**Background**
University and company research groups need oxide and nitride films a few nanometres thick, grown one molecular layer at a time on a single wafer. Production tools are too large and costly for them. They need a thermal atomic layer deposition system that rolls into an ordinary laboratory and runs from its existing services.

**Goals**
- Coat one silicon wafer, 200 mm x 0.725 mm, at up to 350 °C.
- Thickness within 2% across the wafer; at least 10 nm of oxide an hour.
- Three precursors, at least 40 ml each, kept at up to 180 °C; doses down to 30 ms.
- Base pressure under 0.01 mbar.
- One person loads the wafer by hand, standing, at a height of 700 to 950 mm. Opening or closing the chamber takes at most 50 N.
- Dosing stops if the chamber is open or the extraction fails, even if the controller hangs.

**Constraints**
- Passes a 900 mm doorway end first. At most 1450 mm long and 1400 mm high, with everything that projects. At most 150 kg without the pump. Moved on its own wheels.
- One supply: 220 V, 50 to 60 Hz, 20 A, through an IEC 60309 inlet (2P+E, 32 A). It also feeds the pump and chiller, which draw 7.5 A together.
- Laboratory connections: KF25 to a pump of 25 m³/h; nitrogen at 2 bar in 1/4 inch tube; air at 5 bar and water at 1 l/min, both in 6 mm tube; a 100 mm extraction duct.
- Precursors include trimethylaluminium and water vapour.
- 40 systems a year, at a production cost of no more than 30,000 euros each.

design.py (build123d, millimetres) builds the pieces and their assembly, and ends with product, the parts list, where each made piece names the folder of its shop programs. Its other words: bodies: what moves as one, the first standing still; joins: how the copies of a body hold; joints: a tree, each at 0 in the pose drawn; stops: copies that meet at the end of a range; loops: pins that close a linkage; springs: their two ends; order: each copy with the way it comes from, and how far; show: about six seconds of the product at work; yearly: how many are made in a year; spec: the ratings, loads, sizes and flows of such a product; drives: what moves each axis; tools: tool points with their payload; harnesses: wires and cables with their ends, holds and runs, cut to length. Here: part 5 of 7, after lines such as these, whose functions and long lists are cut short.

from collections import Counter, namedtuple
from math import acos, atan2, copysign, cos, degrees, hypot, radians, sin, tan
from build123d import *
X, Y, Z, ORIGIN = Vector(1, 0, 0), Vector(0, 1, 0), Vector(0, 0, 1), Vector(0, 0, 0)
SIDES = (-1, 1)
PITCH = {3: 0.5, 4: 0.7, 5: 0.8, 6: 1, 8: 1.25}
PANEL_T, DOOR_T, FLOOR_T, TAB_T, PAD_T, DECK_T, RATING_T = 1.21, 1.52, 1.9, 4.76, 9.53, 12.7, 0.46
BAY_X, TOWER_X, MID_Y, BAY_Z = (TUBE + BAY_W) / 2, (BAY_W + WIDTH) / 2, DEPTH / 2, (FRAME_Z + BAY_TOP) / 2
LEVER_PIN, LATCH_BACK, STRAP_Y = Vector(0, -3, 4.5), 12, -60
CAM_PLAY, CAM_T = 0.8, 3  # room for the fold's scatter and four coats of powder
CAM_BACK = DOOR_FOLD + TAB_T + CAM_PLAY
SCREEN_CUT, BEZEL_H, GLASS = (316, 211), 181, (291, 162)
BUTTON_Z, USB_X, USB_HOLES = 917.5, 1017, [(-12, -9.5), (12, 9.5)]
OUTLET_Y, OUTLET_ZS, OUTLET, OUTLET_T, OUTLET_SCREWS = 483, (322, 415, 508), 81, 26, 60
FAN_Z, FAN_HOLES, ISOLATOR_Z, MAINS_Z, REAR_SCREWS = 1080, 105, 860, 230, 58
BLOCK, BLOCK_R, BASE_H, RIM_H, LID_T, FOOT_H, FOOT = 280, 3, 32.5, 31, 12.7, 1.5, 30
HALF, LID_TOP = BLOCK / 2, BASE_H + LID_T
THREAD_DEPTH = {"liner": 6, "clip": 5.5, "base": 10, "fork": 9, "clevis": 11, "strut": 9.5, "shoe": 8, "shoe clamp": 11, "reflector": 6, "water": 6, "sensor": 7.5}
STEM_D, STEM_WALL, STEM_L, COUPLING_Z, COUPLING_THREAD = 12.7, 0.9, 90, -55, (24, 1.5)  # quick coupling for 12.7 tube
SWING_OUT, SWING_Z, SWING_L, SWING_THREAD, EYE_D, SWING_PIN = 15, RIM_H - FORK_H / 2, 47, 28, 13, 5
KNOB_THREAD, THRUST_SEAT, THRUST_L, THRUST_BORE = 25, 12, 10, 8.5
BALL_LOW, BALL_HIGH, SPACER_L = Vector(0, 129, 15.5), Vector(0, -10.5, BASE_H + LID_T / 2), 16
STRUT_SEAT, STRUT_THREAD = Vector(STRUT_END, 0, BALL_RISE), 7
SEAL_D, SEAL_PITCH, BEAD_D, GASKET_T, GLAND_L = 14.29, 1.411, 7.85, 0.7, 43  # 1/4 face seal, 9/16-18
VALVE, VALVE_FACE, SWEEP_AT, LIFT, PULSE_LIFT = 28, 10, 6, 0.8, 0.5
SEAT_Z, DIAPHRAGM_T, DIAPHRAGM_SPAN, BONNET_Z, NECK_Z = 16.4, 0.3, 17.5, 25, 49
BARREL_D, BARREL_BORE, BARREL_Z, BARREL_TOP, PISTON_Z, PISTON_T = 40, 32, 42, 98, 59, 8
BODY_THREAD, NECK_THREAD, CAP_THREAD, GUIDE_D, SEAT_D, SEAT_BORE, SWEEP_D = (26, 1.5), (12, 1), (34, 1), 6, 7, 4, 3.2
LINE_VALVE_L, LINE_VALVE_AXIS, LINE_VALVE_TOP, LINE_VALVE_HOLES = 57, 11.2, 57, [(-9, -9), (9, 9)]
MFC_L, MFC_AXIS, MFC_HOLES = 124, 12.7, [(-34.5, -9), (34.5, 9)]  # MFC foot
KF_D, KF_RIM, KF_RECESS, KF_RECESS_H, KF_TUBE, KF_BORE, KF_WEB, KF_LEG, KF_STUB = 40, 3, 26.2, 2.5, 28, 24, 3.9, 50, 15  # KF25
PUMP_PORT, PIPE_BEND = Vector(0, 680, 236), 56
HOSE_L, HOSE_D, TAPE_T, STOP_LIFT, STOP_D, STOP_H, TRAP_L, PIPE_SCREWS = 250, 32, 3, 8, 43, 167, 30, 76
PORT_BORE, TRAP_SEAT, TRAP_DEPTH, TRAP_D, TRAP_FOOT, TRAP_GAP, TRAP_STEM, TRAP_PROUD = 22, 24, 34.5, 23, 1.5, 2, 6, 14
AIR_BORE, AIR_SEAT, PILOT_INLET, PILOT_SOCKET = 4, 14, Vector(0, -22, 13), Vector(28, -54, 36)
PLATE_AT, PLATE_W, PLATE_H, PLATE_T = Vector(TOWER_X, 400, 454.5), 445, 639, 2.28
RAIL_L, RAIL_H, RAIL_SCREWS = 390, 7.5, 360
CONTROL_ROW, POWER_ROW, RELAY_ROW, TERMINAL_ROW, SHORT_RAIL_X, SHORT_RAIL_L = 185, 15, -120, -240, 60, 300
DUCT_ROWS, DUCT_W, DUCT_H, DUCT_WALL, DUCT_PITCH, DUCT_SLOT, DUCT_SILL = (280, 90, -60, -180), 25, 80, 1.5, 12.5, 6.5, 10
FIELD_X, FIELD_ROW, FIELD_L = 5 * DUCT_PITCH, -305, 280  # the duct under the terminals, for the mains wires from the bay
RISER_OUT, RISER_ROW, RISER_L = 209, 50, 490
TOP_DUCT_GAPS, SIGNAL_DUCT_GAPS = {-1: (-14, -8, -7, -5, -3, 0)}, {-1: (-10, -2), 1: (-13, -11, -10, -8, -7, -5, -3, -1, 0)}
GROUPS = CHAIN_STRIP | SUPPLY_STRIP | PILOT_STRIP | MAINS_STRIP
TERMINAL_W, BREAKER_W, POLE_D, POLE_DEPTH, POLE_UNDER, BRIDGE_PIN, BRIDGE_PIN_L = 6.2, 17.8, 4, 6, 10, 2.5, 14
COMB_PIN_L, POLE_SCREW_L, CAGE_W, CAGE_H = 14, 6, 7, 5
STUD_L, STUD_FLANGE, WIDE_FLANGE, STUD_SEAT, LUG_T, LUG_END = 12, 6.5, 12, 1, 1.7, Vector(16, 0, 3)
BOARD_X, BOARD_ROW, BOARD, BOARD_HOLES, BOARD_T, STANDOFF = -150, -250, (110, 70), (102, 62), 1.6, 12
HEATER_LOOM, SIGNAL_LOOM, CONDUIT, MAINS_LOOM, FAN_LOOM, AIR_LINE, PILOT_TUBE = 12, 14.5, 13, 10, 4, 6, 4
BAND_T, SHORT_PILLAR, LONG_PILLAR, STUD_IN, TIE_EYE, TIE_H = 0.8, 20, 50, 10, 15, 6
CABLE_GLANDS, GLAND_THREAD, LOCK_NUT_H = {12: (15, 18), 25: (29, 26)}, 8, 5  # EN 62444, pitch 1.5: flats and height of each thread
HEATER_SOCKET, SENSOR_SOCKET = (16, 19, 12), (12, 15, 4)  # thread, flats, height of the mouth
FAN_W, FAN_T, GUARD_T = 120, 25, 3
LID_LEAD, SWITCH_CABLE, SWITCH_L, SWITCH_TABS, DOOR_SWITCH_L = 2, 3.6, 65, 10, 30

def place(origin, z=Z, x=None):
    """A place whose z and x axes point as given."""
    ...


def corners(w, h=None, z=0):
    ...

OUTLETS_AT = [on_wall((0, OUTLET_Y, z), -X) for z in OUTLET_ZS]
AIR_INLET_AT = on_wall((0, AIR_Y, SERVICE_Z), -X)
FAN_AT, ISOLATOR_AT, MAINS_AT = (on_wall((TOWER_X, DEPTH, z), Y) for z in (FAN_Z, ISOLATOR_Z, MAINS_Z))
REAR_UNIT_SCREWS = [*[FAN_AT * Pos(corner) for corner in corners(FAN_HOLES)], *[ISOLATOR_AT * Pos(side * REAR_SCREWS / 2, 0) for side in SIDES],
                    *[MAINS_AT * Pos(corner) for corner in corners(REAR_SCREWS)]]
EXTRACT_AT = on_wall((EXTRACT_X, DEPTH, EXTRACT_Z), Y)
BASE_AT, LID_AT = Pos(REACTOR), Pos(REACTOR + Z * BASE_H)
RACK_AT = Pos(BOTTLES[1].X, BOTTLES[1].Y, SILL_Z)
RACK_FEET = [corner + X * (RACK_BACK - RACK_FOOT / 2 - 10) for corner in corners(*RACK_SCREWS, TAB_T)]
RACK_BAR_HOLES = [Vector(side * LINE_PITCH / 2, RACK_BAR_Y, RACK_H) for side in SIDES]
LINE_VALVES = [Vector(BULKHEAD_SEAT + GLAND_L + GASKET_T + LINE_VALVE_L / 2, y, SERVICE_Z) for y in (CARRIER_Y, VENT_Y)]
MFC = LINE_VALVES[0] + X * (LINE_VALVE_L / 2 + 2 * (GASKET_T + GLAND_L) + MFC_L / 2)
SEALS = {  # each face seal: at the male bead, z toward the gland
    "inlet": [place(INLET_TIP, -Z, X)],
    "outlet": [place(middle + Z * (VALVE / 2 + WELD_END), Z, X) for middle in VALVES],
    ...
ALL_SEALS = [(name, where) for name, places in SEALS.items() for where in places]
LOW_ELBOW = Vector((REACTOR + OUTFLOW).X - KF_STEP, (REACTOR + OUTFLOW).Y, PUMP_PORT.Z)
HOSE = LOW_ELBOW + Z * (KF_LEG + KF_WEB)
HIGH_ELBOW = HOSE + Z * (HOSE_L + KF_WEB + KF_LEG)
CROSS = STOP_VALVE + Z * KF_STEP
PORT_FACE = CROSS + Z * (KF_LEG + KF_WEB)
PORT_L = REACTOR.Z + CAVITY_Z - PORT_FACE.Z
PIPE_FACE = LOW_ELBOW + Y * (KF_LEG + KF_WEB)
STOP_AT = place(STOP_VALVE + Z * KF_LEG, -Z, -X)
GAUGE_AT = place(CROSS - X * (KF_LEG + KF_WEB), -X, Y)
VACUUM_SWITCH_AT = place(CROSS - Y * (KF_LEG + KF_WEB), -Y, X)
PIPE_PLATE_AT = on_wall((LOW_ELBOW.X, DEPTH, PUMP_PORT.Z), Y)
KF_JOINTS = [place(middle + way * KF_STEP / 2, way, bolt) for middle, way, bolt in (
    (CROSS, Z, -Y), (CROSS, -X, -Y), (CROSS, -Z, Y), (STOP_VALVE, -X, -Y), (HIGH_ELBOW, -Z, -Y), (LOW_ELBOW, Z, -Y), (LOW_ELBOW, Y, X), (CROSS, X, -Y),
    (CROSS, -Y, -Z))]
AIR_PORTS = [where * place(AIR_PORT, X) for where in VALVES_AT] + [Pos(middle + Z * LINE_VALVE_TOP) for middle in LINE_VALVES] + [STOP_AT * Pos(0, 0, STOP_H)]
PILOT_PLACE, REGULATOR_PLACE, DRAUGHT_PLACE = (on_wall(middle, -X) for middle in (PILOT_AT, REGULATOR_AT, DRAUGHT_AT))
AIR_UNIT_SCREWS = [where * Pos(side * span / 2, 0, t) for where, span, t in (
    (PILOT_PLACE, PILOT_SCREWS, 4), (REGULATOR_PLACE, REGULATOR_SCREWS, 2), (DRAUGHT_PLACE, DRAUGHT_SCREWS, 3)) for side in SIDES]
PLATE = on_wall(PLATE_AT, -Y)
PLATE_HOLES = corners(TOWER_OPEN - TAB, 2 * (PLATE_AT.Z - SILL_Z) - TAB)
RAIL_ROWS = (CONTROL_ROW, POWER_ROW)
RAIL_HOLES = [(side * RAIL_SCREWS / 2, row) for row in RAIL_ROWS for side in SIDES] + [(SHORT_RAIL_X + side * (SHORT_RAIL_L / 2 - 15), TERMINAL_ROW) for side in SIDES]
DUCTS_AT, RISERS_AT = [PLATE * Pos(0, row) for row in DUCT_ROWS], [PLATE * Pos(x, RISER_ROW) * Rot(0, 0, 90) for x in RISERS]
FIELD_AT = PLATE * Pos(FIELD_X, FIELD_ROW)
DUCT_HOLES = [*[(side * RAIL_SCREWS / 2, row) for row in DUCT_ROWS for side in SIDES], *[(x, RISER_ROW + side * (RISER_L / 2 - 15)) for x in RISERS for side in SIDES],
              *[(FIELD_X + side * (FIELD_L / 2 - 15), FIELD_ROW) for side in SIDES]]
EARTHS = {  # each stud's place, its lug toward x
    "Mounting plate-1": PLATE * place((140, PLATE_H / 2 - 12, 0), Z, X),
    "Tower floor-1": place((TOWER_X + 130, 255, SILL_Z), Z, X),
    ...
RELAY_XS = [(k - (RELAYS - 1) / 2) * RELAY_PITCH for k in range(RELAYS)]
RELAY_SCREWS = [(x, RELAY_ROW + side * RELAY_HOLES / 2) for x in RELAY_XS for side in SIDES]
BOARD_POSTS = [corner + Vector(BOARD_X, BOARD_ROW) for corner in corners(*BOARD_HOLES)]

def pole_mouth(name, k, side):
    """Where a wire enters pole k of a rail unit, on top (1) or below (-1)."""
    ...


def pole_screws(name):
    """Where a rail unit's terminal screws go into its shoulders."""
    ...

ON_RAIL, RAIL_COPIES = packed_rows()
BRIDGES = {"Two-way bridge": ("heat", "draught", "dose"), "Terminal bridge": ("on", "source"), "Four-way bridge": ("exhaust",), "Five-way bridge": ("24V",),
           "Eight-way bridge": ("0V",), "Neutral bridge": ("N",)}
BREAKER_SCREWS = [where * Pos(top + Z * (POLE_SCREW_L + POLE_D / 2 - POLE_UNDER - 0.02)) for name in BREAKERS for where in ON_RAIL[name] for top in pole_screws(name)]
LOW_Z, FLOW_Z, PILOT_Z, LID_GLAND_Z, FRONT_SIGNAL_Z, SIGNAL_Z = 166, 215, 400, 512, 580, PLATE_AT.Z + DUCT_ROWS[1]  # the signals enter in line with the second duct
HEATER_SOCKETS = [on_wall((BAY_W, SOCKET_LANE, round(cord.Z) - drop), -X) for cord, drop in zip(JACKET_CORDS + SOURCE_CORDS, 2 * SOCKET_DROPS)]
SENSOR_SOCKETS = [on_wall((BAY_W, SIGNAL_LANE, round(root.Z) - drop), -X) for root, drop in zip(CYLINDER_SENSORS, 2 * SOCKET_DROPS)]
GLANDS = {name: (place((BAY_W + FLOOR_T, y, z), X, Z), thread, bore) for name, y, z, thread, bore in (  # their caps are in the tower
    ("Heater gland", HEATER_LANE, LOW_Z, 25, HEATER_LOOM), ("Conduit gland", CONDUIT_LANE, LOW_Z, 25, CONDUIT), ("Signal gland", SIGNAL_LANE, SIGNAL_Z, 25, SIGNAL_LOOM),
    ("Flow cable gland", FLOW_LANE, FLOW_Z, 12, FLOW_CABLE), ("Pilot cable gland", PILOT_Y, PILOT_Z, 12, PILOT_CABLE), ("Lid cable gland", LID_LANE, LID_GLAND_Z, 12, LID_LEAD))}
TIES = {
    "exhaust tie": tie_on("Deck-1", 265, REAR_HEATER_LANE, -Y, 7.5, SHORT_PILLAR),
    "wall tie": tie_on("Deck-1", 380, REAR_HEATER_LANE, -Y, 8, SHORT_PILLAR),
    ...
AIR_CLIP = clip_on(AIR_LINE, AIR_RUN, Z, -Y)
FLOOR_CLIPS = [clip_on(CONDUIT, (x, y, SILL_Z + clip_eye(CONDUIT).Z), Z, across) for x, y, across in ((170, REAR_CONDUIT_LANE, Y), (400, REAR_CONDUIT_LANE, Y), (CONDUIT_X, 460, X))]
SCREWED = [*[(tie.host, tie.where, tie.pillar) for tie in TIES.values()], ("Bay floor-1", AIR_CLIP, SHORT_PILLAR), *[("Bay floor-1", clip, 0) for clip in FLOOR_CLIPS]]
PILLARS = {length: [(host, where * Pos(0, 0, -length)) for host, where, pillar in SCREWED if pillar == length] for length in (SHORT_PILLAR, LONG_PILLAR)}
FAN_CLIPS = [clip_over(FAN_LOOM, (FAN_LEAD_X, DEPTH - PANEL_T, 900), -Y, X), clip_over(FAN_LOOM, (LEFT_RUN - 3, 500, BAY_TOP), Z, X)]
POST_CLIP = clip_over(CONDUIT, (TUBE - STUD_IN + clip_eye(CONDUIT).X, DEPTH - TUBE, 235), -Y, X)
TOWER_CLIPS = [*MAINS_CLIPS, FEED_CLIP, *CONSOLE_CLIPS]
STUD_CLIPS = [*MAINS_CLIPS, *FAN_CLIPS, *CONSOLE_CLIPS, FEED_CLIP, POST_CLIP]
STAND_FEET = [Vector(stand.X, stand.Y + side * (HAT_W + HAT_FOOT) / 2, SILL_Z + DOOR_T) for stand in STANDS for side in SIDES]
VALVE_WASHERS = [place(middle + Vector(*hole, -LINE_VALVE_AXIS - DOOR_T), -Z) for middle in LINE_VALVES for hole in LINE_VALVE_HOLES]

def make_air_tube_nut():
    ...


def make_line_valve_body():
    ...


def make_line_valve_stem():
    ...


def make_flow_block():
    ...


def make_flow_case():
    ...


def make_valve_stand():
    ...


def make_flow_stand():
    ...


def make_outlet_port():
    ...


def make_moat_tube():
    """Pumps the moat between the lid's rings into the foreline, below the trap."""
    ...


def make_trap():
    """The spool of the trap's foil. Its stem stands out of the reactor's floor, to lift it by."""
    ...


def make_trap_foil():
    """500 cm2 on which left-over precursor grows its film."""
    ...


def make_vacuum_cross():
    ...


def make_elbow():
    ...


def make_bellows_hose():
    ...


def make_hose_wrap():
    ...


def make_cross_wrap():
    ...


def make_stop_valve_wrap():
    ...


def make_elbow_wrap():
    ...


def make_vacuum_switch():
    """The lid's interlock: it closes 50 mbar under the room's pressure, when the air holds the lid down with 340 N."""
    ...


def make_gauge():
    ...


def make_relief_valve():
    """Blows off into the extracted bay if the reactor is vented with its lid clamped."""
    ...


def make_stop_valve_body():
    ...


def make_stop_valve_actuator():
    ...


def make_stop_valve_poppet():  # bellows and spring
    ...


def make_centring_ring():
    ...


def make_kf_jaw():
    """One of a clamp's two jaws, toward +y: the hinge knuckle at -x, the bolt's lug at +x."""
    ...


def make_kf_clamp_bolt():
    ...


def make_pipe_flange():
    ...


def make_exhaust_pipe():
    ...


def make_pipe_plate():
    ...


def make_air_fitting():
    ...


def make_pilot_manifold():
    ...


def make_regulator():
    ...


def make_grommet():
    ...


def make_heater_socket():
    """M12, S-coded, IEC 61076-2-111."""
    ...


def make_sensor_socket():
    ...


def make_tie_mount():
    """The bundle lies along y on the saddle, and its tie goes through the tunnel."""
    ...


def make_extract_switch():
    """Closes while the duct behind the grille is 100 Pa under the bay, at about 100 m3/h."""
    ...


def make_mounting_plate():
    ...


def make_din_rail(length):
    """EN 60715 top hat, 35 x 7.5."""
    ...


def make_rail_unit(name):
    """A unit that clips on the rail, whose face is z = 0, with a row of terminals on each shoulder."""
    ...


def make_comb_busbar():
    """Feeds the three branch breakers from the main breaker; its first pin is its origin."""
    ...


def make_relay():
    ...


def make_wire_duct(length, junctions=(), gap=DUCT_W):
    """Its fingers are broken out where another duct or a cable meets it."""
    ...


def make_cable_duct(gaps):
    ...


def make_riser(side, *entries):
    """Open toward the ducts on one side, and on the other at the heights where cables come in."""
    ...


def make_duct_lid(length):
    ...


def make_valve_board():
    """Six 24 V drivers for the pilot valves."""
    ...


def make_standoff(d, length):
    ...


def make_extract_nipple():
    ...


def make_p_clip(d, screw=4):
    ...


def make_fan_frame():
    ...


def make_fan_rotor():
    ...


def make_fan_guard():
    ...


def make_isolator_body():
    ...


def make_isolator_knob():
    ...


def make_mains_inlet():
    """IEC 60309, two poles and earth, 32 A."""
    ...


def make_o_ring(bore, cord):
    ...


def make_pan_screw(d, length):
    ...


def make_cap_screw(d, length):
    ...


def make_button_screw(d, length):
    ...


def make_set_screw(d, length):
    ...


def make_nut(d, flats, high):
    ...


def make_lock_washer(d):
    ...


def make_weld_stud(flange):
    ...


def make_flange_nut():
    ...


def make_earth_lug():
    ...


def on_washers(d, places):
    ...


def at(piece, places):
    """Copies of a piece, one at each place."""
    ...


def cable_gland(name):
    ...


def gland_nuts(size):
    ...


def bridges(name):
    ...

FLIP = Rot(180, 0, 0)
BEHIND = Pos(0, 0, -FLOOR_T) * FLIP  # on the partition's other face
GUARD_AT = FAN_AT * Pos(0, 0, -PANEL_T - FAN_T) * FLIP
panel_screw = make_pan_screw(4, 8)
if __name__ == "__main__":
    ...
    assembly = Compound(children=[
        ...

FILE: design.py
        *at(make_cap_screw(4, 10), [RACK_AT * Pos(point) for point in (*RACK_FEET, *[hole + Z * PLATE_T for hole in RACK_BAR_HOLES])]),  # Rack screw
        *at(make_line_valve_body(), map(Pos, LINE_VALVES)),  # Line valve body
        *at(make_line_valve_stem(), map(Pos, LINE_VALVES)),  # Line valve stem
        *at(make_valve_stand(), map(Pos, LINE_VALVES)),  # Valve stand
        *at(make_lock_washer(5), VALVE_WASHERS),  # Line valve washer
        *at(make_button_screw(5, 8), on_washers(5, VALVE_WASHERS)),  # Line valve screw
        Pos(MFC) * make_flow_block(),  # Flow controller block-1
        Pos(MFC) * make_flow_case(),  # Flow controller case-1
        Pos(MFC) * make_flow_stand(),  # Flow stand-1
        *at(make_button_screw(4, 6), [place(MFC + Vector(*hole, -MFC_AXIS - DOOR_T), -Z) for hole in MFC_HOLES]),  # Flow controller screw
        *at(panel_screw, map(Pos, STAND_FEET)),  # Stand screw

        Pos(PORT_FACE) * make_outlet_port(),  # Outlet port-1
        BASE_AT * make_moat_tube(),  # Moat tube-1
        Pos(PORT_FACE + Z * (PORT_L - TRAP_DEPTH)) * make_trap(),  # Trap-1
        Pos(PORT_FACE + Z * (PORT_L - TRAP_DEPTH + TRAP_FOOT + TRAP_GAP)) * make_trap_foil(),  # Trap foil-1
        Pos(CROSS) * make_vacuum_cross(),  # Vacuum cross-1
        Pos(CROSS) * make_cross_wrap(),  # Cross wrap-1
        GAUGE_AT * make_gauge(),  # Pirani gauge-1
        VACUUM_SWITCH_AT * make_vacuum_switch(),  # Vacuum switch-1
        place(CROSS + X * (KF_LEG + KF_WEB), X, Y) * make_relief_valve(),  # Relief valve-1
        STOP_AT * make_stop_valve_body(),  # Stop valve body-1
        STOP_AT * make_stop_valve_actuator(),  # Stop valve actuator-1
        STOP_AT * make_stop_valve_poppet(),  # Stop valve poppet-1
        STOP_AT * make_stop_valve_wrap(),  # Stop valve wrap-1
        place(HIGH_ELBOW, -Z, X) * make_elbow_wrap(),  # Elbow wrap-1
        *at(make_elbow(), [place(HIGH_ELBOW, -Z, X), place(LOW_ELBOW, Z, Y)]),  # Elbow
        Pos(HOSE) * make_bellows_hose(),  # Bellows hose-1
        Pos(HOSE + Z * 28) * make_hose_wrap(),  # Hose wrap-1
        *at(make_centring_ring(), KF_JOINTS),  # Centring ring
        *at(make_o_ring(28, 5), KF_JOINTS),  # Centring O-ring
        *at(make_kf_jaw(), [where * side for where in KF_JOINTS for side in (Pos(), FLIP)]),  # KF jaw
        *at(make_kf_clamp_bolt(), KF_JOINTS),  # KF clamp bolt
        Pos(PIPE_FACE) * make_exhaust_pipe(),  # Exhaust pipe-1
        *at(make_pipe_flange(), [place(PIPE_FACE, Y), place(PUMP_PORT, X)]),  # Pipe flange
        PIPE_PLATE_AT * make_pipe_plate(),  # Pipe plate-1
        *at(make_pan_screw(4, 6), [PIPE_PLATE_AT * place(corner, -Z) for corner in corners(PIPE_SCREWS, z=-FLOOR_T)]),  # Pipe screw

        *at(make_air_fitting(), AIR_PORTS),  # Air fitting
        PILOT_PLACE * make_pilot_manifold(),  # Pilot manifold-1
        REGULATOR_PLACE * make_regulator(),  # Filter regulator-1
        AIR_INLET_AT * place(-Z * AIR_SEAT, -Z) * make_air_tube_nut(),  # Air tube nut-1
        DRAUGHT_PLACE * make_extract_switch(),  # Extract switch-1
        EXTRACT_AT * place(-Z * FLOOR_T, -Z) * make_extract_nipple(),  # Extract nipple-1
        *at(panel_screw, AIR_UNIT_SCREWS),  # Air unit screw
        *at(make_grommet(), OUTLETS_AT),  # Grommet
        cable_gland("Heater gland"),  # Heater gland-1
        cable_gland("Conduit gland"),  # Conduit gland-1
        cable_gland("Signal gland"),  # Signal gland-1
        cable_gland("Flow cable gland"),  # Flow cable gland-1
        cable_gland("Pilot cable gland"),  # Pilot cable gland-1
        cable_gland("Lid cable gland"),  # Lid cable gland-1
        *gland_nuts(25),  # Large gland nut
        *gland_nuts(12),  # Small gland nut
        *at(make_heater_socket(), HEATER_SOCKETS),  # Heater socket
        *at(make_nut(*HEATER_SOCKET[:2], LOCK_NUT_H), [where * BEHIND for where in HEATER_SOCKETS]),  # Large socket nut
        *at(make_sensor_socket(), SENSOR_SOCKETS),  # Sensor socket
        *at(make_nut(*SENSOR_SOCKET[:2], LOCK_NUT_H), [where * BEHIND for where in SENSOR_SOCKETS]),  # Small socket nut
        PLATE * make_mounting_plate(),  # Mounting plate-1
        *at(panel_screw, [PLATE * place(hole - Z * PLATE_T, -Z) for hole in PLATE_HOLES]),  # Plate screw
        *at(make_din_rail(RAIL_L), [PLATE * Pos(0, row) for row in RAIL_ROWS]),  # DIN rail
        PLATE * Pos(SHORT_RAIL_X, TERMINAL_ROW) * make_din_rail(SHORT_RAIL_L),  # Terminal rail-1
        *at(panel_screw, [PLATE * Pos(*hole, 1) for hole in RAIL_HOLES]),  # Rail screw
        DUCTS_AT[0] * make_cable_duct(TOP_DUCT_GAPS),  # Top duct-1
        DUCTS_AT[1] * make_cable_duct(SIGNAL_DUCT_GAPS),  # Signal duct-1
        *at(make_wire_duct(RAIL_L), DUCTS_AT[2:]),  # Wire duct
        *at(make_duct_lid(RAIL_L), DUCTS_AT),  # Duct lid
        FIELD_AT * make_wire_duct(FIELD_L),  # Field duct-1
        FIELD_AT * make_duct_lid(FIELD_L),  # Field duct lid-1
        RISERS_AT[0] * make_riser(-1, SIGNAL_Z, LID_GLAND_Z, *[where.position.Z for where in SENSOR_SOCKETS]),  # Riser duct-1
        RISERS_AT[1] * make_riser(1),  # Right riser duct-1
        *at(make_duct_lid(RISER_L), RISERS_AT),  # Riser lid

        *at(panel_screw, [PLATE * Pos(*hole, DUCT_WALL) for hole in DUCT_HOLES]),  # Duct screw
        *at(make_weld_stud(WIDE_FLANGE), EARTHS.values()),  # Earth stud
        *at(make_earth_lug(), [where * Pos(0, 0, STUD_SEAT) for where in EARTHS.values()]),  # Earth lug
        *at(make_flange_nut(), [where * Pos(0, 0, STUD_SEAT + LUG_T) for where in EARTHS.values()]),  # Earth nut
        *at(make_rail_unit("Controller"), ON_RAIL["Controller"]),  # Controller
        *at(make_rail_unit("Analogue module"), ON_RAIL["Analogue module"]),  # Analogue module
        *at(make_rail_unit("Power supply"), ON_RAIL["Power supply"]),  # Power supply
        *at(make_rail_unit("Temperature limiter"), ON_RAIL["Temperature limiter"]),  # Temperature limiter
        *at(make_rail_unit("Contactor"), ON_RAIL["Contactor"]),  # Contactor
        *at(make_rail_unit("Line relay"), ON_RAIL["Line relay"]),  # Line relay
        *at(make_rail_unit("Dosing relay"), ON_RAIL["Dosing relay"]),  # Dosing relay
        *at(make_rail_unit("Heater breaker"), ON_RAIL["Heater breaker"]),  # Heater breaker
        *at(make_rail_unit("Branch breaker"), ON_RAIL["Branch breaker"]),  # Branch breaker
        *at(make_rail_unit("Main breaker"), ON_RAIL["Main breaker"]),  # Main breaker
        *at(make_rail_unit("Terminal"), ON_RAIL["Terminal"]),  # Terminal
        *at(make_rail_unit("Fuse terminal"), ON_RAIL["Fuse terminal"]),  # Fuse terminal
        *at(make_rail_unit("Heater fuse terminal"), ON_RAIL["Heater fuse terminal"]),  # Heater fuse terminal
        *at(make_rail_unit("Neutral terminal"), ON_RAIL["Neutral terminal"]),  # Neutral terminal
        *at(make_rail_unit("Earth terminal"), ON_RAIL["Earth terminal"]),  # Earth terminal
        *at(make_rail_unit("Rail end clamp"), ON_RAIL["Rail end clamp"]),  # Rail end clamp
        *bridges("Two-way bridge"),  # Two-way bridge
        *bridges("Terminal bridge"),  # Terminal bridge
        *bridges("Four-way bridge"),  # Four-way bridge
        *bridges("Five-way bridge"),  # Five-way bridge
        *bridges("Eight-way bridge"),  # Eight-way bridge
        *bridges("Neutral bridge"),  # Neutral bridge
        ON_RAIL["Heater breaker"][0] * Pos(pole_mouth("Heater breaker", 0, -1)) * make_comb_busbar(),  # Comb busbar-1
        *at(make_set_screw(POLE_D, POLE_SCREW_L), BREAKER_SCREWS),  # Breaker screw
        *at(make_relay(), [PLATE * Pos(x, RELAY_ROW) for x in RELAY_XS]),  # Solid state relay
        *at(panel_screw, [PLATE * Pos(*hole, 3) for hole in RELAY_SCREWS]),  # Relay screw
        *at(make_standoff(3, STANDOFF), [PLATE * Pos(post) for post in BOARD_POSTS]),  # Standoff
        PLATE * Pos(BOARD_X, BOARD_ROW, STANDOFF) * make_valve_board(),  # Valve board-1
        *at(make_pan_screw(3, 6), [PLATE * Pos(post + Z * (STANDOFF + BOARD_T)) for post in BOARD_POSTS]),  # Board screw
        FAN_AT * Pos(0, 0, -PANEL_T) * make_fan_frame(),  # Fan frame-1
        FAN_AT * Pos(0, 0, -PANEL_T) * make_fan_rotor(),  # Fan rotor-1
        GUARD_AT * make_fan_guard(),  # Finger guard-1
        *at(make_pan_screw(4, 12), [GUARD_AT * Pos(corner) for corner in corners(FAN_HOLES, z=GUARD_T)]),  # Guard screw
        ISOLATOR_AT * make_isolator_body(),  # Isolator body-1
        ISOLATOR_AT * make_isolator_knob(),  # Isolator knob-1
        MAINS_AT * make_mains_inlet(),  # Mains inlet-1
        *at(make_pan_screw(4, 10), REAR_UNIT_SCREWS),  # Rear unit screw
        *at(make_standoff(4, SHORT_PILLAR), [where for _, where in PILLARS[SHORT_PILLAR]]),  # Short pillar
        *at(make_standoff(4, LONG_PILLAR), [where for _, where in PILLARS[LONG_PILLAR]]),  # Long pillar
        *at(make_tie_mount(), [tie.where for tie in TIES.values()]),  # Tie mount
        *at(make_p_clip(CONDUIT), FLOOR_CLIPS),  # Loom clip
        POST_CLIP * make_p_clip(CONDUIT, 5),  # Post clip-1
        AIR_CLIP * make_p_clip(AIR_LINE),  # Air line clip-1
        *at(panel_screw, [where * Pos(0, 0, 2 * BAND_T) for _, where, _ in SCREWED]),  # Pillar screw
        *at(make_weld_stud(WIDE_FLANGE), [clip * Pos(0, 0, -STUD_SEAT) for clip in STUD_CLIPS]),  # Clip stud
        *at(make_p_clip(MAINS_LOOM, 5), TOWER_CLIPS),  # Rear clip
        *at(make_p_clip(FAN_LOOM, 5), FAN_CLIPS),  # Small clip
        *at(make_flange_nut(), [clip * Pos(0, 0, 2 * BAND_T) for clip in STUD_CLIPS]),  # Clip nut
    ])


# ================================================================ Product: pieces
BLUE, IVORY, STEEL, BRIGHT = "#0a1280 paint", "#d3d0cb paint", "stainless", "chrome"
S235, DC01, S304, S316, ALU = "mild steel S235", "steel DC01", "stainless steel 304", "stainless steel 316L", "aluminium 6061-T6"


def male(d, start, end, pitch=None):
    """A thread between two points, or between two heights on the z axis. A fine thread is (diameter, pitch)."""
    d, pitch = d if isinstance(d, tuple) else (d, pitch)
    start, end = (Z * p if isinstance(p, (int, float)) else Vector(p) for p in (start, end))
    return {"male": True, "d": d, "pitch": pitch or PITCH[d], "from": start, "to": end}


def female(d, start, end, pitch=None):
    return male(d, start, end, pitch) | {"male": False}


def tapped(d, z0, z1, points):
    return [female(d, Vector(point) + Z * z0, Vector(point) + Z * z1) for point in points]


def pole_threads(name):
    return tapped(POLE_D, 0, CAGE_H - POLE_D / 2 - POLE_UNDER, pole_screws(name))


def pair(span):
    return [X * side * span / 2 for side in SIDES]


def seal_ends(length):
    return [male(SEAL_D, X * side * (length / 2 - 4.8), X * side * (length / 2 - 14), SEAL_PITCH) for side in SIDES]


def made(material, finish, *names, **more):
    return {name: {"folder": name.lower().replace(" ", "_"), "material": material, "finish": finish, **more} for name in names}


def bought(what, material, finish, grams, *threads, **more):
    return {"bought": what, "material": material, "finish": finish, "grams": grams, **({"threads": list(threads)} if threads else {}), **more}


def standard(what, *names, finish=STEEL, material=S304):
    return {name: {"bought": what, "finish": finish, "material": material} for name in names}


CASTOR = "swivel castor with brake, 63 x 28 PU, plate 77 x 67, 75 kg"
DOOR_HINGE = "cabinet hinge 56 x 60, four countersunk holes M6"
LATCH = "flush swing-handle latch 113 x 28, push to release"
TOUCH_PANEL = "touch panel 13.3 inch, cut-out 316 x 211, 24 V 18 W"
PUSH_BUTTON = "stainless power button M19, latching, 24 V 5 A"
GAS_SPRING = "gas spring 6/15, stroke 60, length 185, 150 N, steel ball joints M6 x 8"
HAND_VALVE = "gas diaphragm valve 1/4 face seal, hand, quarter turn, 200 C"
LINE_VALVE = "gas diaphragm valve 1/4 face seal, air actuator, spring to shut"
FLOW_CONTROLLER = "mass flow controller 1/4 face seal, 0.1 slm, 28.5 wide, 24 V 5 W, nine-pin D-sub"
ANGLE_VALVE = "vacuum angle valve KF25, air actuator, spring to shut, body to 150 C"
CENTRING, KF_CLAMP = "stainless centring ring for KF25 flanges, with an FKM O-ring 28 x 5", "hinged clamp for KF25 flanges, two jaws and a wing nut"
FAN, ISOLATOR = "axial fan with brushless motor, 120 x 25, 24 V 4 W, 135 m3/h", "rotary isolator switch 2-pole 25 A 250 V"

PIECES = {
    **made(S235, BLUE, "Front rail", "Rear rail", "Hinge post", "Short post", "Middle post", "Tall post", "Deck rail", "Top rail", "Cross rail",
           "Panel tab", "Roof tab", "Deck tab", "Deck sill", "Front ledge", "Castor pad", "Door keeper"),
    **made(DC01, BLUE, "Bay floor", "Tower floor"),
    **made(DC01, IVORY, "End panel", "Tower left panel", "Upper right panel", "Lower right panel", "Bay rear panel", "Tower rear panel", "Partition",
           "Lower front panel", "Screen panel", "Roof", "Door", "Door stiffener", "Rear shelf"),
    **made(S235, IVORY, "Extract spigot", "Shelf back", "Bottle rack"),
    **made(DC01, "#42445c paint", "Name strip"),
    **made("galvanised steel DX51D", "zinc steel", "Mounting plate", "Valve stand", "Flow stand", "Rack bar"),
    **made(ALU, "aluminium", "Deck", "Upper shoe", "Lower shoe"),
    **made("aluminium 5052-H32", "#8fa3b3 paint", "Rating plate"),
    **made(S316, BRIGHT, "Reactor base", threads=[female(6, BALL_LOW + X * side * HALF, BALL_LOW + X * side * (HALF - THREAD_DEPTH["strut"])) for side in SIDES]),
    **made(S316, BRIGHT, "Lid", threads=[female(6, (side * HALF, BALL_HIGH.Y, LID_T / 2), (side * (HALF - THREAD_DEPTH["strut"]), BALL_HIGH.Y, LID_T / 2)) for side in SIDES]),
    **made(S316, BRIGHT, "Water plug", "Lid liner", "Chuck plate"),
    **made(S316, STEEL, "Chuck cover", "Chuck stem", "Outlet port", "Moat tube", "Trap", "Header", "Header plug", "Header reducer", "Carrier tube", "Vent tube", "Bottle", "Bottle cap"),
    **made(S316, STEEL, "Stem port", threads=[male(COUPLING_THREAD, COUPLING_Z, COUPLING_Z + 12)]),
    **made("brass C360", "brass", "Stem nut", threads=[female(COUPLING_THREAD, 10, 0.5)]),
    **made(S304, BRIGHT, "Handle", "Exhaust pipe", "Pipe flange", "Reflector", "Front guard", "Right guard", "Rear guard", "Left guard"),
    **made(S304, STEEL, "Hinge arm", "Hinge clevis", "Lid fork", "Base fork", "Stem follower", "Heater clip", "Valve hanger", "Pipe plate"),
    **made("stainless steel 17-4PH", STEEL, "Swing bolt", threads=[male(8, SWING_L, SWING_L - SWING_THREAD)]),
    **made(S304, STEEL, "Knob", threads=[female(8, THRUST_L + 0.3, KNOB_THREAD)]),
    **made("phosphor bronze", "bronze", "Thrust ring"),
    **made("bronze CuAl10", "bronze", "Hinge pin"),
    **made(S304, STEEL, "Strut spacer", threads=[male(6, -SPACER_L - 8, -SPACER_L - 1.6), female(6, 0, -THREAD_DEPTH["strut"])]),
    **made(S316, STEEL, "Valve body", threads=[male(BODY_THREAD, 23, 13)], set=True),
    **made("PFA", "white plastic", "Valve seat"),
    **made("stainless steel 17-4PH", STEEL, "Bonnet", threads=[male(NECK_THREAD, NECK_Z, BARREL_Z - 1)]),
    **made("stainless steel 316", STEEL, "Bonnet nut", threads=[female(BODY_THREAD, 14, BONNET_Z - 2.5)]),
    **made(S316, STEEL, "Valve stem", threads=[male(4, PISTON_Z + PISTON_T - 0.5, PISTON_Z + 1.5)]),
    **made(ALU, "blue anodised", "Valve barrel", threads=[female(NECK_THREAD, BARREL_Z, NECK_Z - 1.5), female(CAP_THREAD, BARREL_TOP, BARREL_TOP - 9)]),
    **made(ALU, "aluminium", "Valve piston", threads=[female(4, 0, PISTON_T)]),
    **made(ALU, "blue anodised", "Valve cap", threads=[male(CAP_THREAD, BARREL_TOP - 8, BARREL_TOP - 2.5)]),
    **made(S304, STEEL, "Valve spring"),
    **made("FR4", "green plastic", "Valve board"),

    **standard("ISO7045 M4x8", "Panel screw", "Front screw", "Screen screw", "Latch screw", "Stand screw", "Air unit screw",
               "Plate screw", "Rail screw", "Duct screw", "Relay screw", "Pillar screw", "Wall guard screw"),
    **standard("ISO7045 M4x6", "Pipe screw"),
    **standard("ISO7045 M4x10", "Outlet screw", "Rear unit screw"),
    **standard("ISO7045 M4x12", "Guard screw"),
    **standard("ISO7045 M3x6", "Board screw"),
    **standard("ISO4762 M3x6", "Cut-out screw"),
    **standard("ISO4762 M3x10", "Reflector screw"),
    **standard("ISO7380 M3x8", "USB screw", finish="blackened steel"),
    **standard("ISO7380 M4x6", "Flow controller screw"),
    **standard("ISO7380 M5x8", "Line valve screw"),
    **standard("ISO7380 M6x16", "Shelf screw"),
    **standard("ISO4762 M4x6", "Clip screw"),
    **standard("ISO4762 M4x8", "Hanger screw"),
    **standard("ISO4762 M4x10", "Rack screw"),
    **standard("ISO4762 M4x12", "Fork screw"),
    **standard("ISO4762 M4x30", "Shoe screw"),
    **standard("ISO4762 M6x30", "Clevis screw"),
    **standard("ISO4762 M6x12", "Deck screw"),
    **standard("ISO4762 M6x20", "Base screw"),
    **standard("ISO10642 M6x20", "Leaf screw"),
    **standard("ISO4017 M8x12", "Castor bolt"),
    **standard("ISO4026 M4x10", "Hinge set screw"),
    **standard("ISO4026 M4x6", "Breaker screw", finish="zinc steel", material="zinc steel"),
    **standard("ISO7040 M6", "Leaf nut"),
    **standard("ISO4035 M10x1", "Air bulkhead nut"),
    **standard("ORING 12.5x2.5", "Stem O-ring", finish="black rubber", material="rubber FKM"),
    **standard("ORING 6x2", "Valve stem O-ring", finish="black rubber", material="rubber FKM"),
    **standard("ORING 28.5x2", "Piston O-ring", finish="black rubber", material="rubber FKM"),

    "Rivet nut": bought("rivet nut M6 with small countersunk head, 14 long, steel", "zinc steel", "zinc steel", 4, female(6, 0, -14)),
    **{name: bought(f"self-clinching nut M{d}, hardened steel", "zinc steel", "zinc steel", grams, female(d, -1.4, d / 2)) for name, d, grams in (("Clinch nut", 4, 0.7), ("Small clinch nut", 3, 0.4))},
    **{f"{name} washer": bought(f"serrated conical lock washer M{d}, NF E 25-511", S304, STEEL, grams) for name, d, grams in (("Latch", 4, 0.26), ("Line valve", 5, 0.5), ("Deck", 6, 0.8), ("Castor", 8, 1.6))},
    "Roof stud": bought("weld stud M5 x 12, ISO 13918 PT, stainless", S304, STEEL, 1.9, male(5, STUD_L, 2)),
    **dict.fromkeys(("Earth stud", "Clip stud"), bought("large-flange weld stud M5 x 12, flange 12, stainless", S304, STEEL, 2.6, male(5, STUD_L, 2))),  # as wide as its nut
    **dict.fromkeys(("Roof nut", "Earth nut", "Clip nut"), bought("serrated flange nut M5, stainless", S304, STEEL, 2, female(5, 0, 5))),
    "Earth lug": bought("earth ring terminal for M5, 2.5 to 6 mm2", "copper ETP", "tin", 1.5),
    "Castor plate": bought(CASTOR, "zinc steel", "zinc steel", 153),
    "Castor fork": bought(CASTOR, "zinc steel", "zinc steel", 232),
    "Castor wheel": bought(CASTOR, "PA6", "#3a3c42 plastic", 42),
    "Castor tyre": bought(CASTOR, "cast polyurethane", "#4a0d18 plastic", 43),
    "Castor pedal": bought(CASTOR, "PA6", "black plastic", 30),
    "Post leaf": bought(DOOR_HINGE, "zinc", STEEL, 75),
    "Door leaf": bought(DOOR_HINGE, "zinc", STEEL, 60),
    "Latch housing": bought(LATCH, "zinc", "#a9abb0 paint", 130, female(4, (0, STRAP_Y, -LATCH_BACK), (0, STRAP_Y, 8 - LATCH_BACK))),
    "Latch spindle": bought(LATCH, "zinc", "#8e9096 paint", 22, female(4, -CAM_BACK - CAM_T + 0.2, 10 - CAM_BACK - CAM_T)),
    "Latch lever": bought(LATCH, "zinc", "#8e9096 paint", 24),
    "Latch cam": bought("latch cam 44 mm, square 7", "zinc steel", "zinc steel", 17),
    "Latch strap": bought("back strap for a flush latch", "zinc steel", "zinc steel", 18),
    "Outlet": bought("surface socket outlet 81 x 81, five holes, 250 V 10 A", "PC V0", "#e6dfdc plastic", 95, *tapped(4, 0, 11, pair(OUTLET_SCREWS))),
    "Pump outlet": bought("surface socket outlet 81 x 81, three holes, 250 V 16 A", "PC V0", "#e6dfdc plastic", 95, *tapped(4, 0, 11, pair(OUTLET_SCREWS))),
    "Gas bulkhead": bought("bulkhead compression union 1/4 inch", "stainless steel 316", STEEL, 28, male(11.11, 15, 5, 1.27), male(11.11, -22, 0, 1.27)),
    "Bulkhead nut": bought("bulkhead lock nut 7/16-20", "stainless steel 316", STEEL, 5, female(11.11, 0, 5, 1.27)),
    "Tube nut": bought("compression nut 1/4 inch with ferrules", "stainless steel 316", STEEL, 12, female(11.11, -7, 0, 1.27)),
    "Air bulkhead": bought("bulkhead push-on union for 6 mm tube, M10 x 1", "brass C360", "nickel", 18, male(10, -AIR_SEAT, 0, 1)),
    "Air tube nut": bought("push-on union nut M10 x 1 for 6 mm tube", "brass C360", "nickel", 6, female(10, -6, 0, 1)),
    "Carrier lead": bought("PTFE tube 1/4 inch, 95 long", "PTFE", "white plastic", 3.5),
    "Vent lead": bought("PTFE tube 1/4 inch, 85 long", "PTFE", "white plastic", 3.1),
    "Lead union": bought("PTFE tube union 1/4 inch", "PTFE", "white plastic", 9),
    "Screen case": bought(TOUCH_PANEL, "aluminium and electronics", "black plastic", 1900, *tapped(4, -38, -30, corners(SCREEN_CUT[0] - 80, SCREEN_CUT[1] - 20))),
    "Screen bezel": bought(TOUCH_PANEL, "aluminium", "#48464d paint", 60),
    "Screen face": bought(TOUCH_PANEL, "PC", "#1689e0 plastic", 65),
    "Screen clamp": bought("panel clamp for a touch panel", "zinc steel", "zinc steel", 18),
    "Button body": bought(PUSH_BUTTON, S304, STEEL, 22, male(19, -16, 0, 1)),
    "Button cap": bought(PUSH_BUTTON, S304, STEEL, 4),
    "Button nut": bought("panel nut M19 x 1", "brass C360", "nickel", 4, female(19, 0, 3, 1)),
    "USB socket": bought("USB A panel socket, D-size flange, USB B at its back", "PA6", "black plastic", 20, *tapped(3, -PANEL_T, -PANEL_T - 6, USB_HOLES)),
    "Door switch": bought("inductive safety sensor M12 x 1, 24 V, PNP output 0.3 A, M12 connector", "brass C360", "nickel", 30, male(12, 0, 17, 1)),

    "Inner O-ring": bought("O-ring 278 x 4, FKM 75", "rubber FKM", "#17b79c rubber", 21),  # keeps the precursors from the outer ring, which holds the vacuum
    "Outer O-ring": bought("O-ring 318 x 4, FKM 75", "rubber FKM", "#17b79c rubber", 24),
    "Water fitting": bought("push-on fitting M6 for 6 mm tube", S304, STEEL, 15, male(6, 0, -4.5)),
    "Swing pin": bought("slotted spring pin ISO 8752 5 x 28, stainless", "stainless steel 301", STEEL, 2.6),
    "Ball stud": bought(GAS_SPRING, "zinc steel", BRIGHT, 6, male(6, 0, -8)),
    "Ball socket": bought(GAS_SPRING, "zinc steel", BRIGHT, 10, female(5, STRUT_SEAT, STRUT_SEAT - X * (STRUT_THREAD + 1.5))),
    "Gas spring tube": bought(GAS_SPRING, S235, "black paint", 50, male(5, STRUT_SEAT, STRUT_SEAT - X * STRUT_THREAD)),
    "Gas spring rod": bought(GAS_SPRING, "steel C45", BRIGHT, 20, male(5, STRUT_SEAT, STRUT_SEAT - X * STRUT_THREAD)),
    "Chuck element": bought("mineral-insulated heater 3 mm, 220 V 800 W, 2.8 m, single-ended, with limit thermocouple", "nickel alloy 625", STEEL, 115),
    "Wall heater": bought("tubular heater 6.5 mm, 220 V 600 W, formed, with limit thermocouple", S304, STEEL, 170),
    "Cartridge heater": bought("cartridge heater 6.5 x 30, 110 V 75 W, wired in series pairs", S304, STEEL, 6),
    "Thermal cut-out": bought("bimetal disc thermostat, ceramic, 230 C, opens when hot, 250 V 10 A", "steatite", "white ceramic", 7),
    "Reflector spacer": bought("alumina spacer 6 x 3.2 x 5", "alumina", "white ceramic", 0.4),
    "Liner screw": bought("vented button head screw M3 x 6 for vacuum, silver plated", "stainless steel 316", STEEL, 0.5, male(3, 0, -6)),
    "Chuck thermometer": bought("resistance thermometer Pt100 1.5 x 130, 600 C", "stainless steel 316", STEEL, 4),
    "Thermometer": bought("resistance thermometer Pt100 1.5 x 40, 400 C", "stainless steel 316", STEEL, 2.5),
    "Lid sensor": bought("screw-in thermocouple M4 x 6, type K, with a flexible lead", S304, STEEL, 2, male(4, 0, -6)),
    "Deck seal": bought("silicone sealant for 250 C, bead 2 wide", "silicone", "black rubber", 4),
    "Cable bush": bought("silicone cable bush, hole 6.6", "silicone", "black rubber", 0.7),
    "Trap foil": bought("honeycomb filter foil, plain and corrugated, 0.05 x 30", S316, STEEL, 11),
    "Foot insulator": bought("steatite insulating washer 22 x 6.6 x 3", "steatite", "white ceramic", 2.8),
    "Chuck foot": bought("alumina spacer 8 x 3 x 4", "alumina", "white ceramic", 0.65),
    "Wafer": bought("silicon wafer 200 x 0.725", "silicon", "#565b70 paint", 53, prop=True),

    "Male end": bought("face seal male weld end 1/4, 43 long", S316, STEEL, 28, male(SEAL_D, -4.8, -15.7, SEAL_PITCH)),
    "Gland": bought("face seal gland 1/4, tube 6.35, 43 long", S316, STEEL, 13),
    "Seal nut": bought("face seal female nut 1/4", "stainless steel 316", STEEL, 27, female(SEAL_D, GASKET_T - 12.7, 0, SEAL_PITCH)),
    "Seal gasket": bought("face seal gasket 1/4, nickel", "nickel alloy 200", "nickel", 0.5),
    "Orifice gasket": bought("face seal gasket 1/4 with a 0.3 orifice, nickel", "nickel alloy 200", "nickel", 0.7),
    "Diaphragm": bought(f"valve diaphragm 20 mm, domed {PULSE_LIFT}, nickel-cobalt alloy", "nickel alloy 625", STEEL, 0.8, flexible=True),
    "Hand valve body": bought(HAND_VALVE, S316, STEEL, 171, *seal_ends(LINE_VALVE_L), female(8, 9, 21, 4 * LIFT)),
    "Hand valve knob": bought(HAND_VALVE, S316, "#1c6b3c paint", 67, male(8, 9, 25, 4 * LIFT)),
    "Line valve body": bought(LINE_VALVE, S316, STEEL, 230, *seal_ends(LINE_VALVE_L), female(5, LINE_VALVE_TOP, LINE_VALVE_TOP - 6),
                              *tapped(5, -LINE_VALVE_AXIS, 6 - LINE_VALVE_AXIS, LINE_VALVE_HOLES)),
    "Line valve stem": bought(LINE_VALVE, S316, STEEL, 28),
    "Flow controller block": bought(FLOW_CONTROLLER, S316, STEEL, 436, *seal_ends(MFC_L), *tapped(4, -MFC_AXIS, 6 - MFC_AXIS, MFC_HOLES)),
    "Flow controller case": bought(FLOW_CONTROLLER, "aluminium sheet and electronics", "grey paint", 300),
    "Header wrap": bought("silicone heating tape 220 V 50 W, with Pt100, thermal cut-out and foam lagging", "silicone", "#b5502e rubber", 230),
    "Source wrap": bought("silicone heating tape 220 V 40 W, with earth braid, Pt100, thermal cut-out and foam lagging", "silicone", "#b5502e rubber", 100),
    "Bottle jacket": bought("heater jacket 25 x 135, 220 V 60 W, with earth braid, Pt100 and thermal cut-out", "silicone", "#b5502e rubber", 110),

    "Vacuum cross": bought("vacuum five-way cross KF25", S304, STEEL, 310),
    "Relief valve": bought("overpressure relief valve KF25, opens at 0.1 bar", S304, STEEL, 110),
    "Elbow": bought("vacuum elbow KF25", S304, STEEL, 140),
    "Bellows hose": bought("corrugated stainless hose with KF25 ends, 250 long", S304, STEEL, 130),
    "Cross wrap": bought("silicone heating tape 220 V 80 W, with 150 C thermostat, Pt100 and thermal cut-out", "silicone", "#b5502e rubber", 22),
    **{name: bought(f"silicone heating tape 220 V {watts} W, with 150 C thermostat and thermal cut-out", "silicone", "#b5502e rubber", grams)
       for name, watts, grams in (("Stop valve wrap", 80, 35), ("Elbow wrap", 30, 22), ("Hose wrap", 100, 95))},
    "Vacuum switch": bought("diaphragm vacuum switch KF25, closes 50 mbar under ambient, 24 V 1 A", S304, STEEL, 190),
    "Pirani gauge": bought("vacuum gauge KF25, Pirani, 24 V 1 W, five-pin connector", S304, "grey paint", 120),
    "Stop valve body": bought(ANGLE_VALVE, S304, STEEL, 240),
    "Stop valve actuator": bought(ANGLE_VALVE, "aluminium", "black anodised", 190, female(5, STOP_H, STOP_H - 6)),
    "Stop valve poppet": bought(ANGLE_VALVE, S304, STEEL, 80),
    "Centring ring": bought(CENTRING, S304, STEEL, 7.6),
    "Centring O-ring": bought(CENTRING, "rubber FKM", "black rubber", 3.8),
    "KF jaw": bought(KF_CLAMP, "aluminium", "aluminium", 26),
    "KF clamp bolt": bought(KF_CLAMP, "zinc steel", "zinc steel", 14),

    "Air fitting": bought("push-in pneumatic fitting M5, 4 mm tube, straight, 10 bar", "brass C360", "nickel", 7.6, male(5, 0, -4)),
    "Pilot manifold": bought("manifold of six 3/2 solenoid pilot valves, 24 V 1.8 W each, nine-pin D-sub with two commons", "aluminium", "grey paint", 520),
    "Filter regulator": bought("air filter regulator G1/8 with gauge and bracket, 10 bar", "aluminium", "dark grey paint", 260),
    "Extract switch": bought("differential air pressure switch, 20 to 300 Pa, 24 V 1 A", "PA6", "black plastic", 60),
    "Extract nipple": bought("hose nipple M4 for 4 mm tube", "brass C360", "nickel", 1.5, male(4, 0, -5)),
    "Grommet": bought("rubber grommet, hole 20, bore 16", "rubber EPDM", "black rubber", 1.4),
    **{name: bought(f"cable gland M{thread} x 1.5{' with a reducing seal' if bore == LID_LEAD else ''}, closed on {bore}", "PA6 V0", "grey plastic",
                    {12: 3, 25: 14}[thread], male(thread, 0, -GLAND_THREAD, 1.5)) for name, (_, thread, bore) in GLANDS.items()},
    **{name: bought(f"lock nut M{d} x 1.5 for a cable gland", "PA6 V0", "grey plastic", grams, female(d, 0, LOCK_NUT_H, 1.5))
       for name, d, grams in (("Large gland nut", 25, 2), ("Small gland nut", 12, 0.8))},
    "Heater socket": bought("M12 power panel socket, S-coded, 2P+E, 630 V 12 A, with wires", "brass C360", "nickel", 25, male(HEATER_SOCKET[0], 0, -GLAND_THREAD, 1.5)),
    "Sensor socket": bought("push-pull panel socket, five solder contacts, M12 x 1", "brass C360", "nickel", 10, male(SENSOR_SOCKET[0], 0, -GLAND_THREAD, 1)),
    **{name: bought(f"panel nut M{d} x {pitch}", "brass C360", "nickel", grams, female(d, 0, LOCK_NUT_H, pitch))
       for name, d, pitch, grams in (("Large socket nut", HEATER_SOCKET[0], 1.5, 4.7), ("Small socket nut", SENSOR_SOCKET[0], 1, 3.5))},
    "Tie mount": bought("screw mount for cable ties to 4.8 wide, M4, heat stabilised", "PA6 V0", "black plastic", 0.9),
    "DIN rail": bought("top-hat rail 35 x 7.5, 390 long", "zinc steel", "zinc steel", 140),
    "Terminal rail": bought("top-hat rail 35 x 7.5, 300 long", "zinc steel", "zinc steel", 108),
    **dict.fromkeys(("Top duct", "Signal duct", "Wire duct"), bought("slotted wire duct 25 x 80 with lid, 390 long", "PVC", "grey plastic", 103)),
    "Duct lid": bought("slotted wire duct 25 x 80 with lid, 390 long", "PVC", "grey plastic", 19),
    **dict.fromkeys(("Riser duct", "Right riser duct"), bought("slotted wire duct 25 x 80 with lid, 490 long", "PVC", "grey plastic", 123)),
    **{name: bought("slotted wire duct 25 x 80 with lid, 280 long", "PVC", "grey plastic", grams) for name, grams in (("Field duct", 74), ("Field duct lid", 14))},
    "Riser lid": bought("slotted wire duct 25 x 80 with lid, 490 long", "PVC", "grey plastic", 24),
    "Controller": bought("PLC CPU, 14 in, 16 out, 110 wide, 24 V 12 W", "PC V0", "dark grey plastic", 415),
    "Analogue module": bought("PLC analogue module, 4 in with limited sensor supplies, 2 out, 45 wide, 24 V 2 W", "PC V0", "dark grey plastic", 220),
    "Power supply": bought("DIN power supply, 220 V to 24 V 5 A", "aluminium and electronics", "aluminium", 432),
    "Main breaker": bought("circuit breaker 2-pole C20 240 V with a 30 mA residual current trip", "PA6 V0", "white plastic", 220, *pole_threads("Main breaker")),
    "Heater breaker": bought("circuit breaker 1-pole C16 400 V", "PA6 V0", "white plastic", 100, *pole_threads("Heater breaker")),
    "Branch breaker": bought("circuit breaker 1-pole C10 400 V", "PA6 V0", "white plastic", 100, *pole_threads("Branch breaker")),
    "Contactor": bought("heater contactor 25 A, coil 24 V DC", "PA6 V0", "grey plastic", 254),

    "Line relay": bought("zero-crossing solid state relay for top-hat rail, 240 V 10 A, control 24 V DC", "PA6 V0", "black plastic", 150),
    "Dosing relay": bought("safety relay with force-guided contacts, 6 A, coil 24 V DC", "PA6 V0", "yellow plastic", 130),
    "Temperature limiter": bought("safety temperature limiter, three channels, 24 V 3 W", "PA6 V0", "yellow plastic", 230),
    "Terminal": bought("feed-through rail terminal block 4 mm2 32 A", "PA6 V0", "grey plastic", 8.7),
    **{name: bought(f"rail terminal block 4 mm2 with a ceramic fuse 5 x 20, 250 V {amps} A", "PA6 V0", "black plastic", 14) for name, amps in (("Fuse terminal", 2), ("Heater fuse terminal", 5))},
    "Neutral terminal": bought("feed-through rail terminal block 4 mm2 32 A, blue", "PA6 V0", "blue plastic", 8.7),
    "Earth terminal": bought("protective earth rail terminal block 4 mm2", "PA6 V0", "green plastic", 13),
    **{name: bought(f"insulated plug-in bridge for rail terminals, {len(GROUPS[first])} ways at 6.2, 32 A", "copper ETP", "blue plastic" if first == "N" else "red plastic", len(GROUPS[first]))
       for name, (first, *_) in BRIDGES.items()},
    "Comb busbar": bought("insulated comb busbar, 1 phase, 4 pins at 17.8, 63 A", "copper ETP", "grey plastic", 22),
    "Rail end clamp": bought("end clamp for top-hat rail, clip-on, 8 wide", "PA6 V0", "dark grey plastic", 7),
    "Solid state relay": bought("zero-crossing solid state relay, 240 V 10 A, control 24 V DC", "PBT-GF30 V0", "black plastic", 103),
    "Standoff": bought("hexagon standoff M3 x 12, male and female", "brass C360", "brass", 2.5, male(3, 0, -6), female(3, STANDOFF, STANDOFF - 7)),
    **{name: bought(f"hexagon standoff M4 x {length}, male and female", "brass C360", "brass", grams, male(4, 0, -6), female(4, length, length - 9))
       for name, length, grams in (("Short pillar", SHORT_PILLAR, 7), ("Long pillar", LONG_PILLAR, 18))},
    **{name: bought(f"P-clip {d}, band 12, nylon", "PA6", "white plastic", grams)
       for name, d, grams in (("Loom clip", CONDUIT, 0.9), ("Post clip", CONDUIT, 0.9), ("Rear clip", MAINS_LOOM, 0.7), ("Air line clip", AIR_LINE, 0.5), ("Small clip", FAN_LOOM, 0.5))},
    "Finger guard": bought("finger guard 120 x 120, holes at 105", "PA6 V0", "black plastic", 25),
    "Fan frame": bought(FAN, "PBT-GF30 V0", "black plastic", 101, *tapped(4, 0, -FAN_T, corners(FAN_HOLES))),
    "Fan rotor": bought(FAN, "PBT-GF30 V0", "black plastic", 70),
    "Isolator body": bought(ISOLATOR, "PA6 V0", "yellow plastic", 150, *tapped(4, -PANEL_T, -PANEL_T - 8, pair(REAR_SCREWS))),
    "Isolator knob": bought(ISOLATOR, "PA6 V0", "red plastic", 15),
    "Mains inlet": bought("appliance inlet IEC 60309, 2P+E, 250 V 32 A", "PA6 V0", "blue plastic", 160, *tapped(4, -PANEL_T, -PANEL_T - 8, corners(REAR_SCREWS))),
}


# ================================================================ Product: bodies, joins and joints
def every(name, last, first=1):
    return [f"{name}-{k}" for k in range(first, last + 1)]


def numbered(k, *names):
    return [f"{name}-{k}" for name in names]


def joined(kind, one, *others):
    return [[other, one, kind] for other in others]


def post_beside(point):
    rear = point.Y > MID_Y
    if point.X < BAY_X:
        return "Short post-1" if rear else "Hinge post-1"
    return f"{'Middle' if point.X < TOWER_X else 'Tall'} post-{1 + rear}"


SEAL = {name: [k for k, (owner, _) in enumerate(ALL_SEALS, 1) if owner == name] for name in SEALS}  # copy numbers of each kind of face seal
KF_PAIRS = [("Outlet port-1", "Vacuum cross-1"), ("Vacuum cross-1", "Pirani gauge-1"), ("Vacuum cross-1", "Stop valve body-1"), ("Stop valve body-1", "Elbow-1"),
            ("Elbow-1", "Bellows hose-1"), ("Bellows hose-1", "Elbow-2"), ("Elbow-2", "Pipe flange-1"), ("Vacuum cross-1", "Relief valve-1"), ("Vacuum cross-1", "Vacuum switch-1")]
TWO, THREE, FOUR = (1, 2), (1, 2, 3), (1, 2, 3, 4)
LINE_VALVE_NAMES = ("carrier valve", "vent valve")
BRIDGE_COPIES = {f"{name}-{k}": each for name, groups in BRIDGES.items() for k, each in enumerate(groups, 1)}

BODIES = {
    "frame": ["Front rail-1"],
    "lid": ["Lid-1", *every("Water plug", 4), "Lid sensor-1", "Lid liner-1", "Handle-1", "Hinge arm-1", "Hinge pin-1", *every("Liner screw", 4), *every("Water fitting", 2),
            *every("Hinge set screw", 2), *every("Lid fork", 2), *every("Fork screw", 8, 5), *every("Strut spacer", 4, 3), *every("Ball stud", 4, 3)],
    "door": ["Door-1", "Door stiffener-1", *every("Door leaf", 2), *every("Leaf screw", 8, 5), *every("Leaf nut", 4), "Latch housing-1", "Latch strap-1", "Latch screw-1",
             *numbered(len(EARTHS), "Earth stud", "Earth lug", "Earth nut")],
    "latch": ["Latch spindle-1", "Latch cam-1", "Latch washer-1", "Latch screw-2"],
    "latch lever": ["Latch lever-1"],
    "stop valve": ["Stop valve poppet-1"],
    "button": ["Button cap-1"],
    "isolator": ["Isolator knob-1"],
    "fan": ["Fan rotor-1"],
    **{name: [f"Line valve stem-{k}"] for k, name in zip(TWO, LINE_VALVE_NAMES)},
    **{f"strut rod {k}": [f"Gas spring rod-{k}", f"Ball socket-{k + 2}"] for k in TWO},
    **{f"{body} {k}": numbered(k, *names) for numbers, body, *names in (
        (TWO, "strut", "Gas spring tube", "Ball socket"), (TWO, "clamp", "Swing bolt"), (TWO, "knob", "Knob", "Thrust ring"),
        (THREE, "pulse valve", "Valve stem", "Diaphragm", "Valve piston", "Piston O-ring"), (THREE, "hand valve", "Hand valve knob"),
        (FOUR, "swivel", "Castor fork"), (FOUR, "wheel", "Castor wheel", "Castor tyre"), (FOUR, "pedal", "Castor pedal")) for k in numbers},
}

JOINS = [
    # The chuck is nickel brazed in a vacuum furnace: the cover over its whole face, the element all along its groove. Its cold end is potted afterwards
    *joined("braze", "Chuck plate-1", "Chuck cover-1", "Chuck element-1"),
    # Vacuum and gas parts are TIG welded under purge; the headers' glands are tacked while made up to the three valves in their block
    *joined("weld", "Reactor base-1", "Outlet port-1", "Stem port-1", "Male end-1", "Moat tube-1"),
    *joined("weld", "Outlet port-1", "Moat tube-1"),
    *joined("weld", "Lid-1", *every("Water plug", 4), "Hinge arm-1", "Handle-1"),
    *joined("weld", "Chuck cover-1", "Chuck stem-1"),
    *joined("weld", "Header-1", *every("Header plug", 2), *[f"Gland-{n}" for n in SEAL["inlet"] + SEAL["outlet"]]),
    *joined("weld", "Header-2", "Header plug-3", "Header reducer-1", "Carrier tube-1", *[f"Gland-{n}" for n in SEAL["sweep"]]),
    *joined("weld", "Carrier tube-1", f"Gland-{SEAL['feed'][0]}"),
    *joined("weld", "Vent tube-1", "Header reducer-1", f"Gland-{SEAL['feed'][1]}"),
    *joined("weld", *[f"Gland-{n}" for n in SEAL["spool"]]),
    *joined("weld", "Exhaust pipe-1", *every("Pipe flange", 2), "Pipe plate-1"),
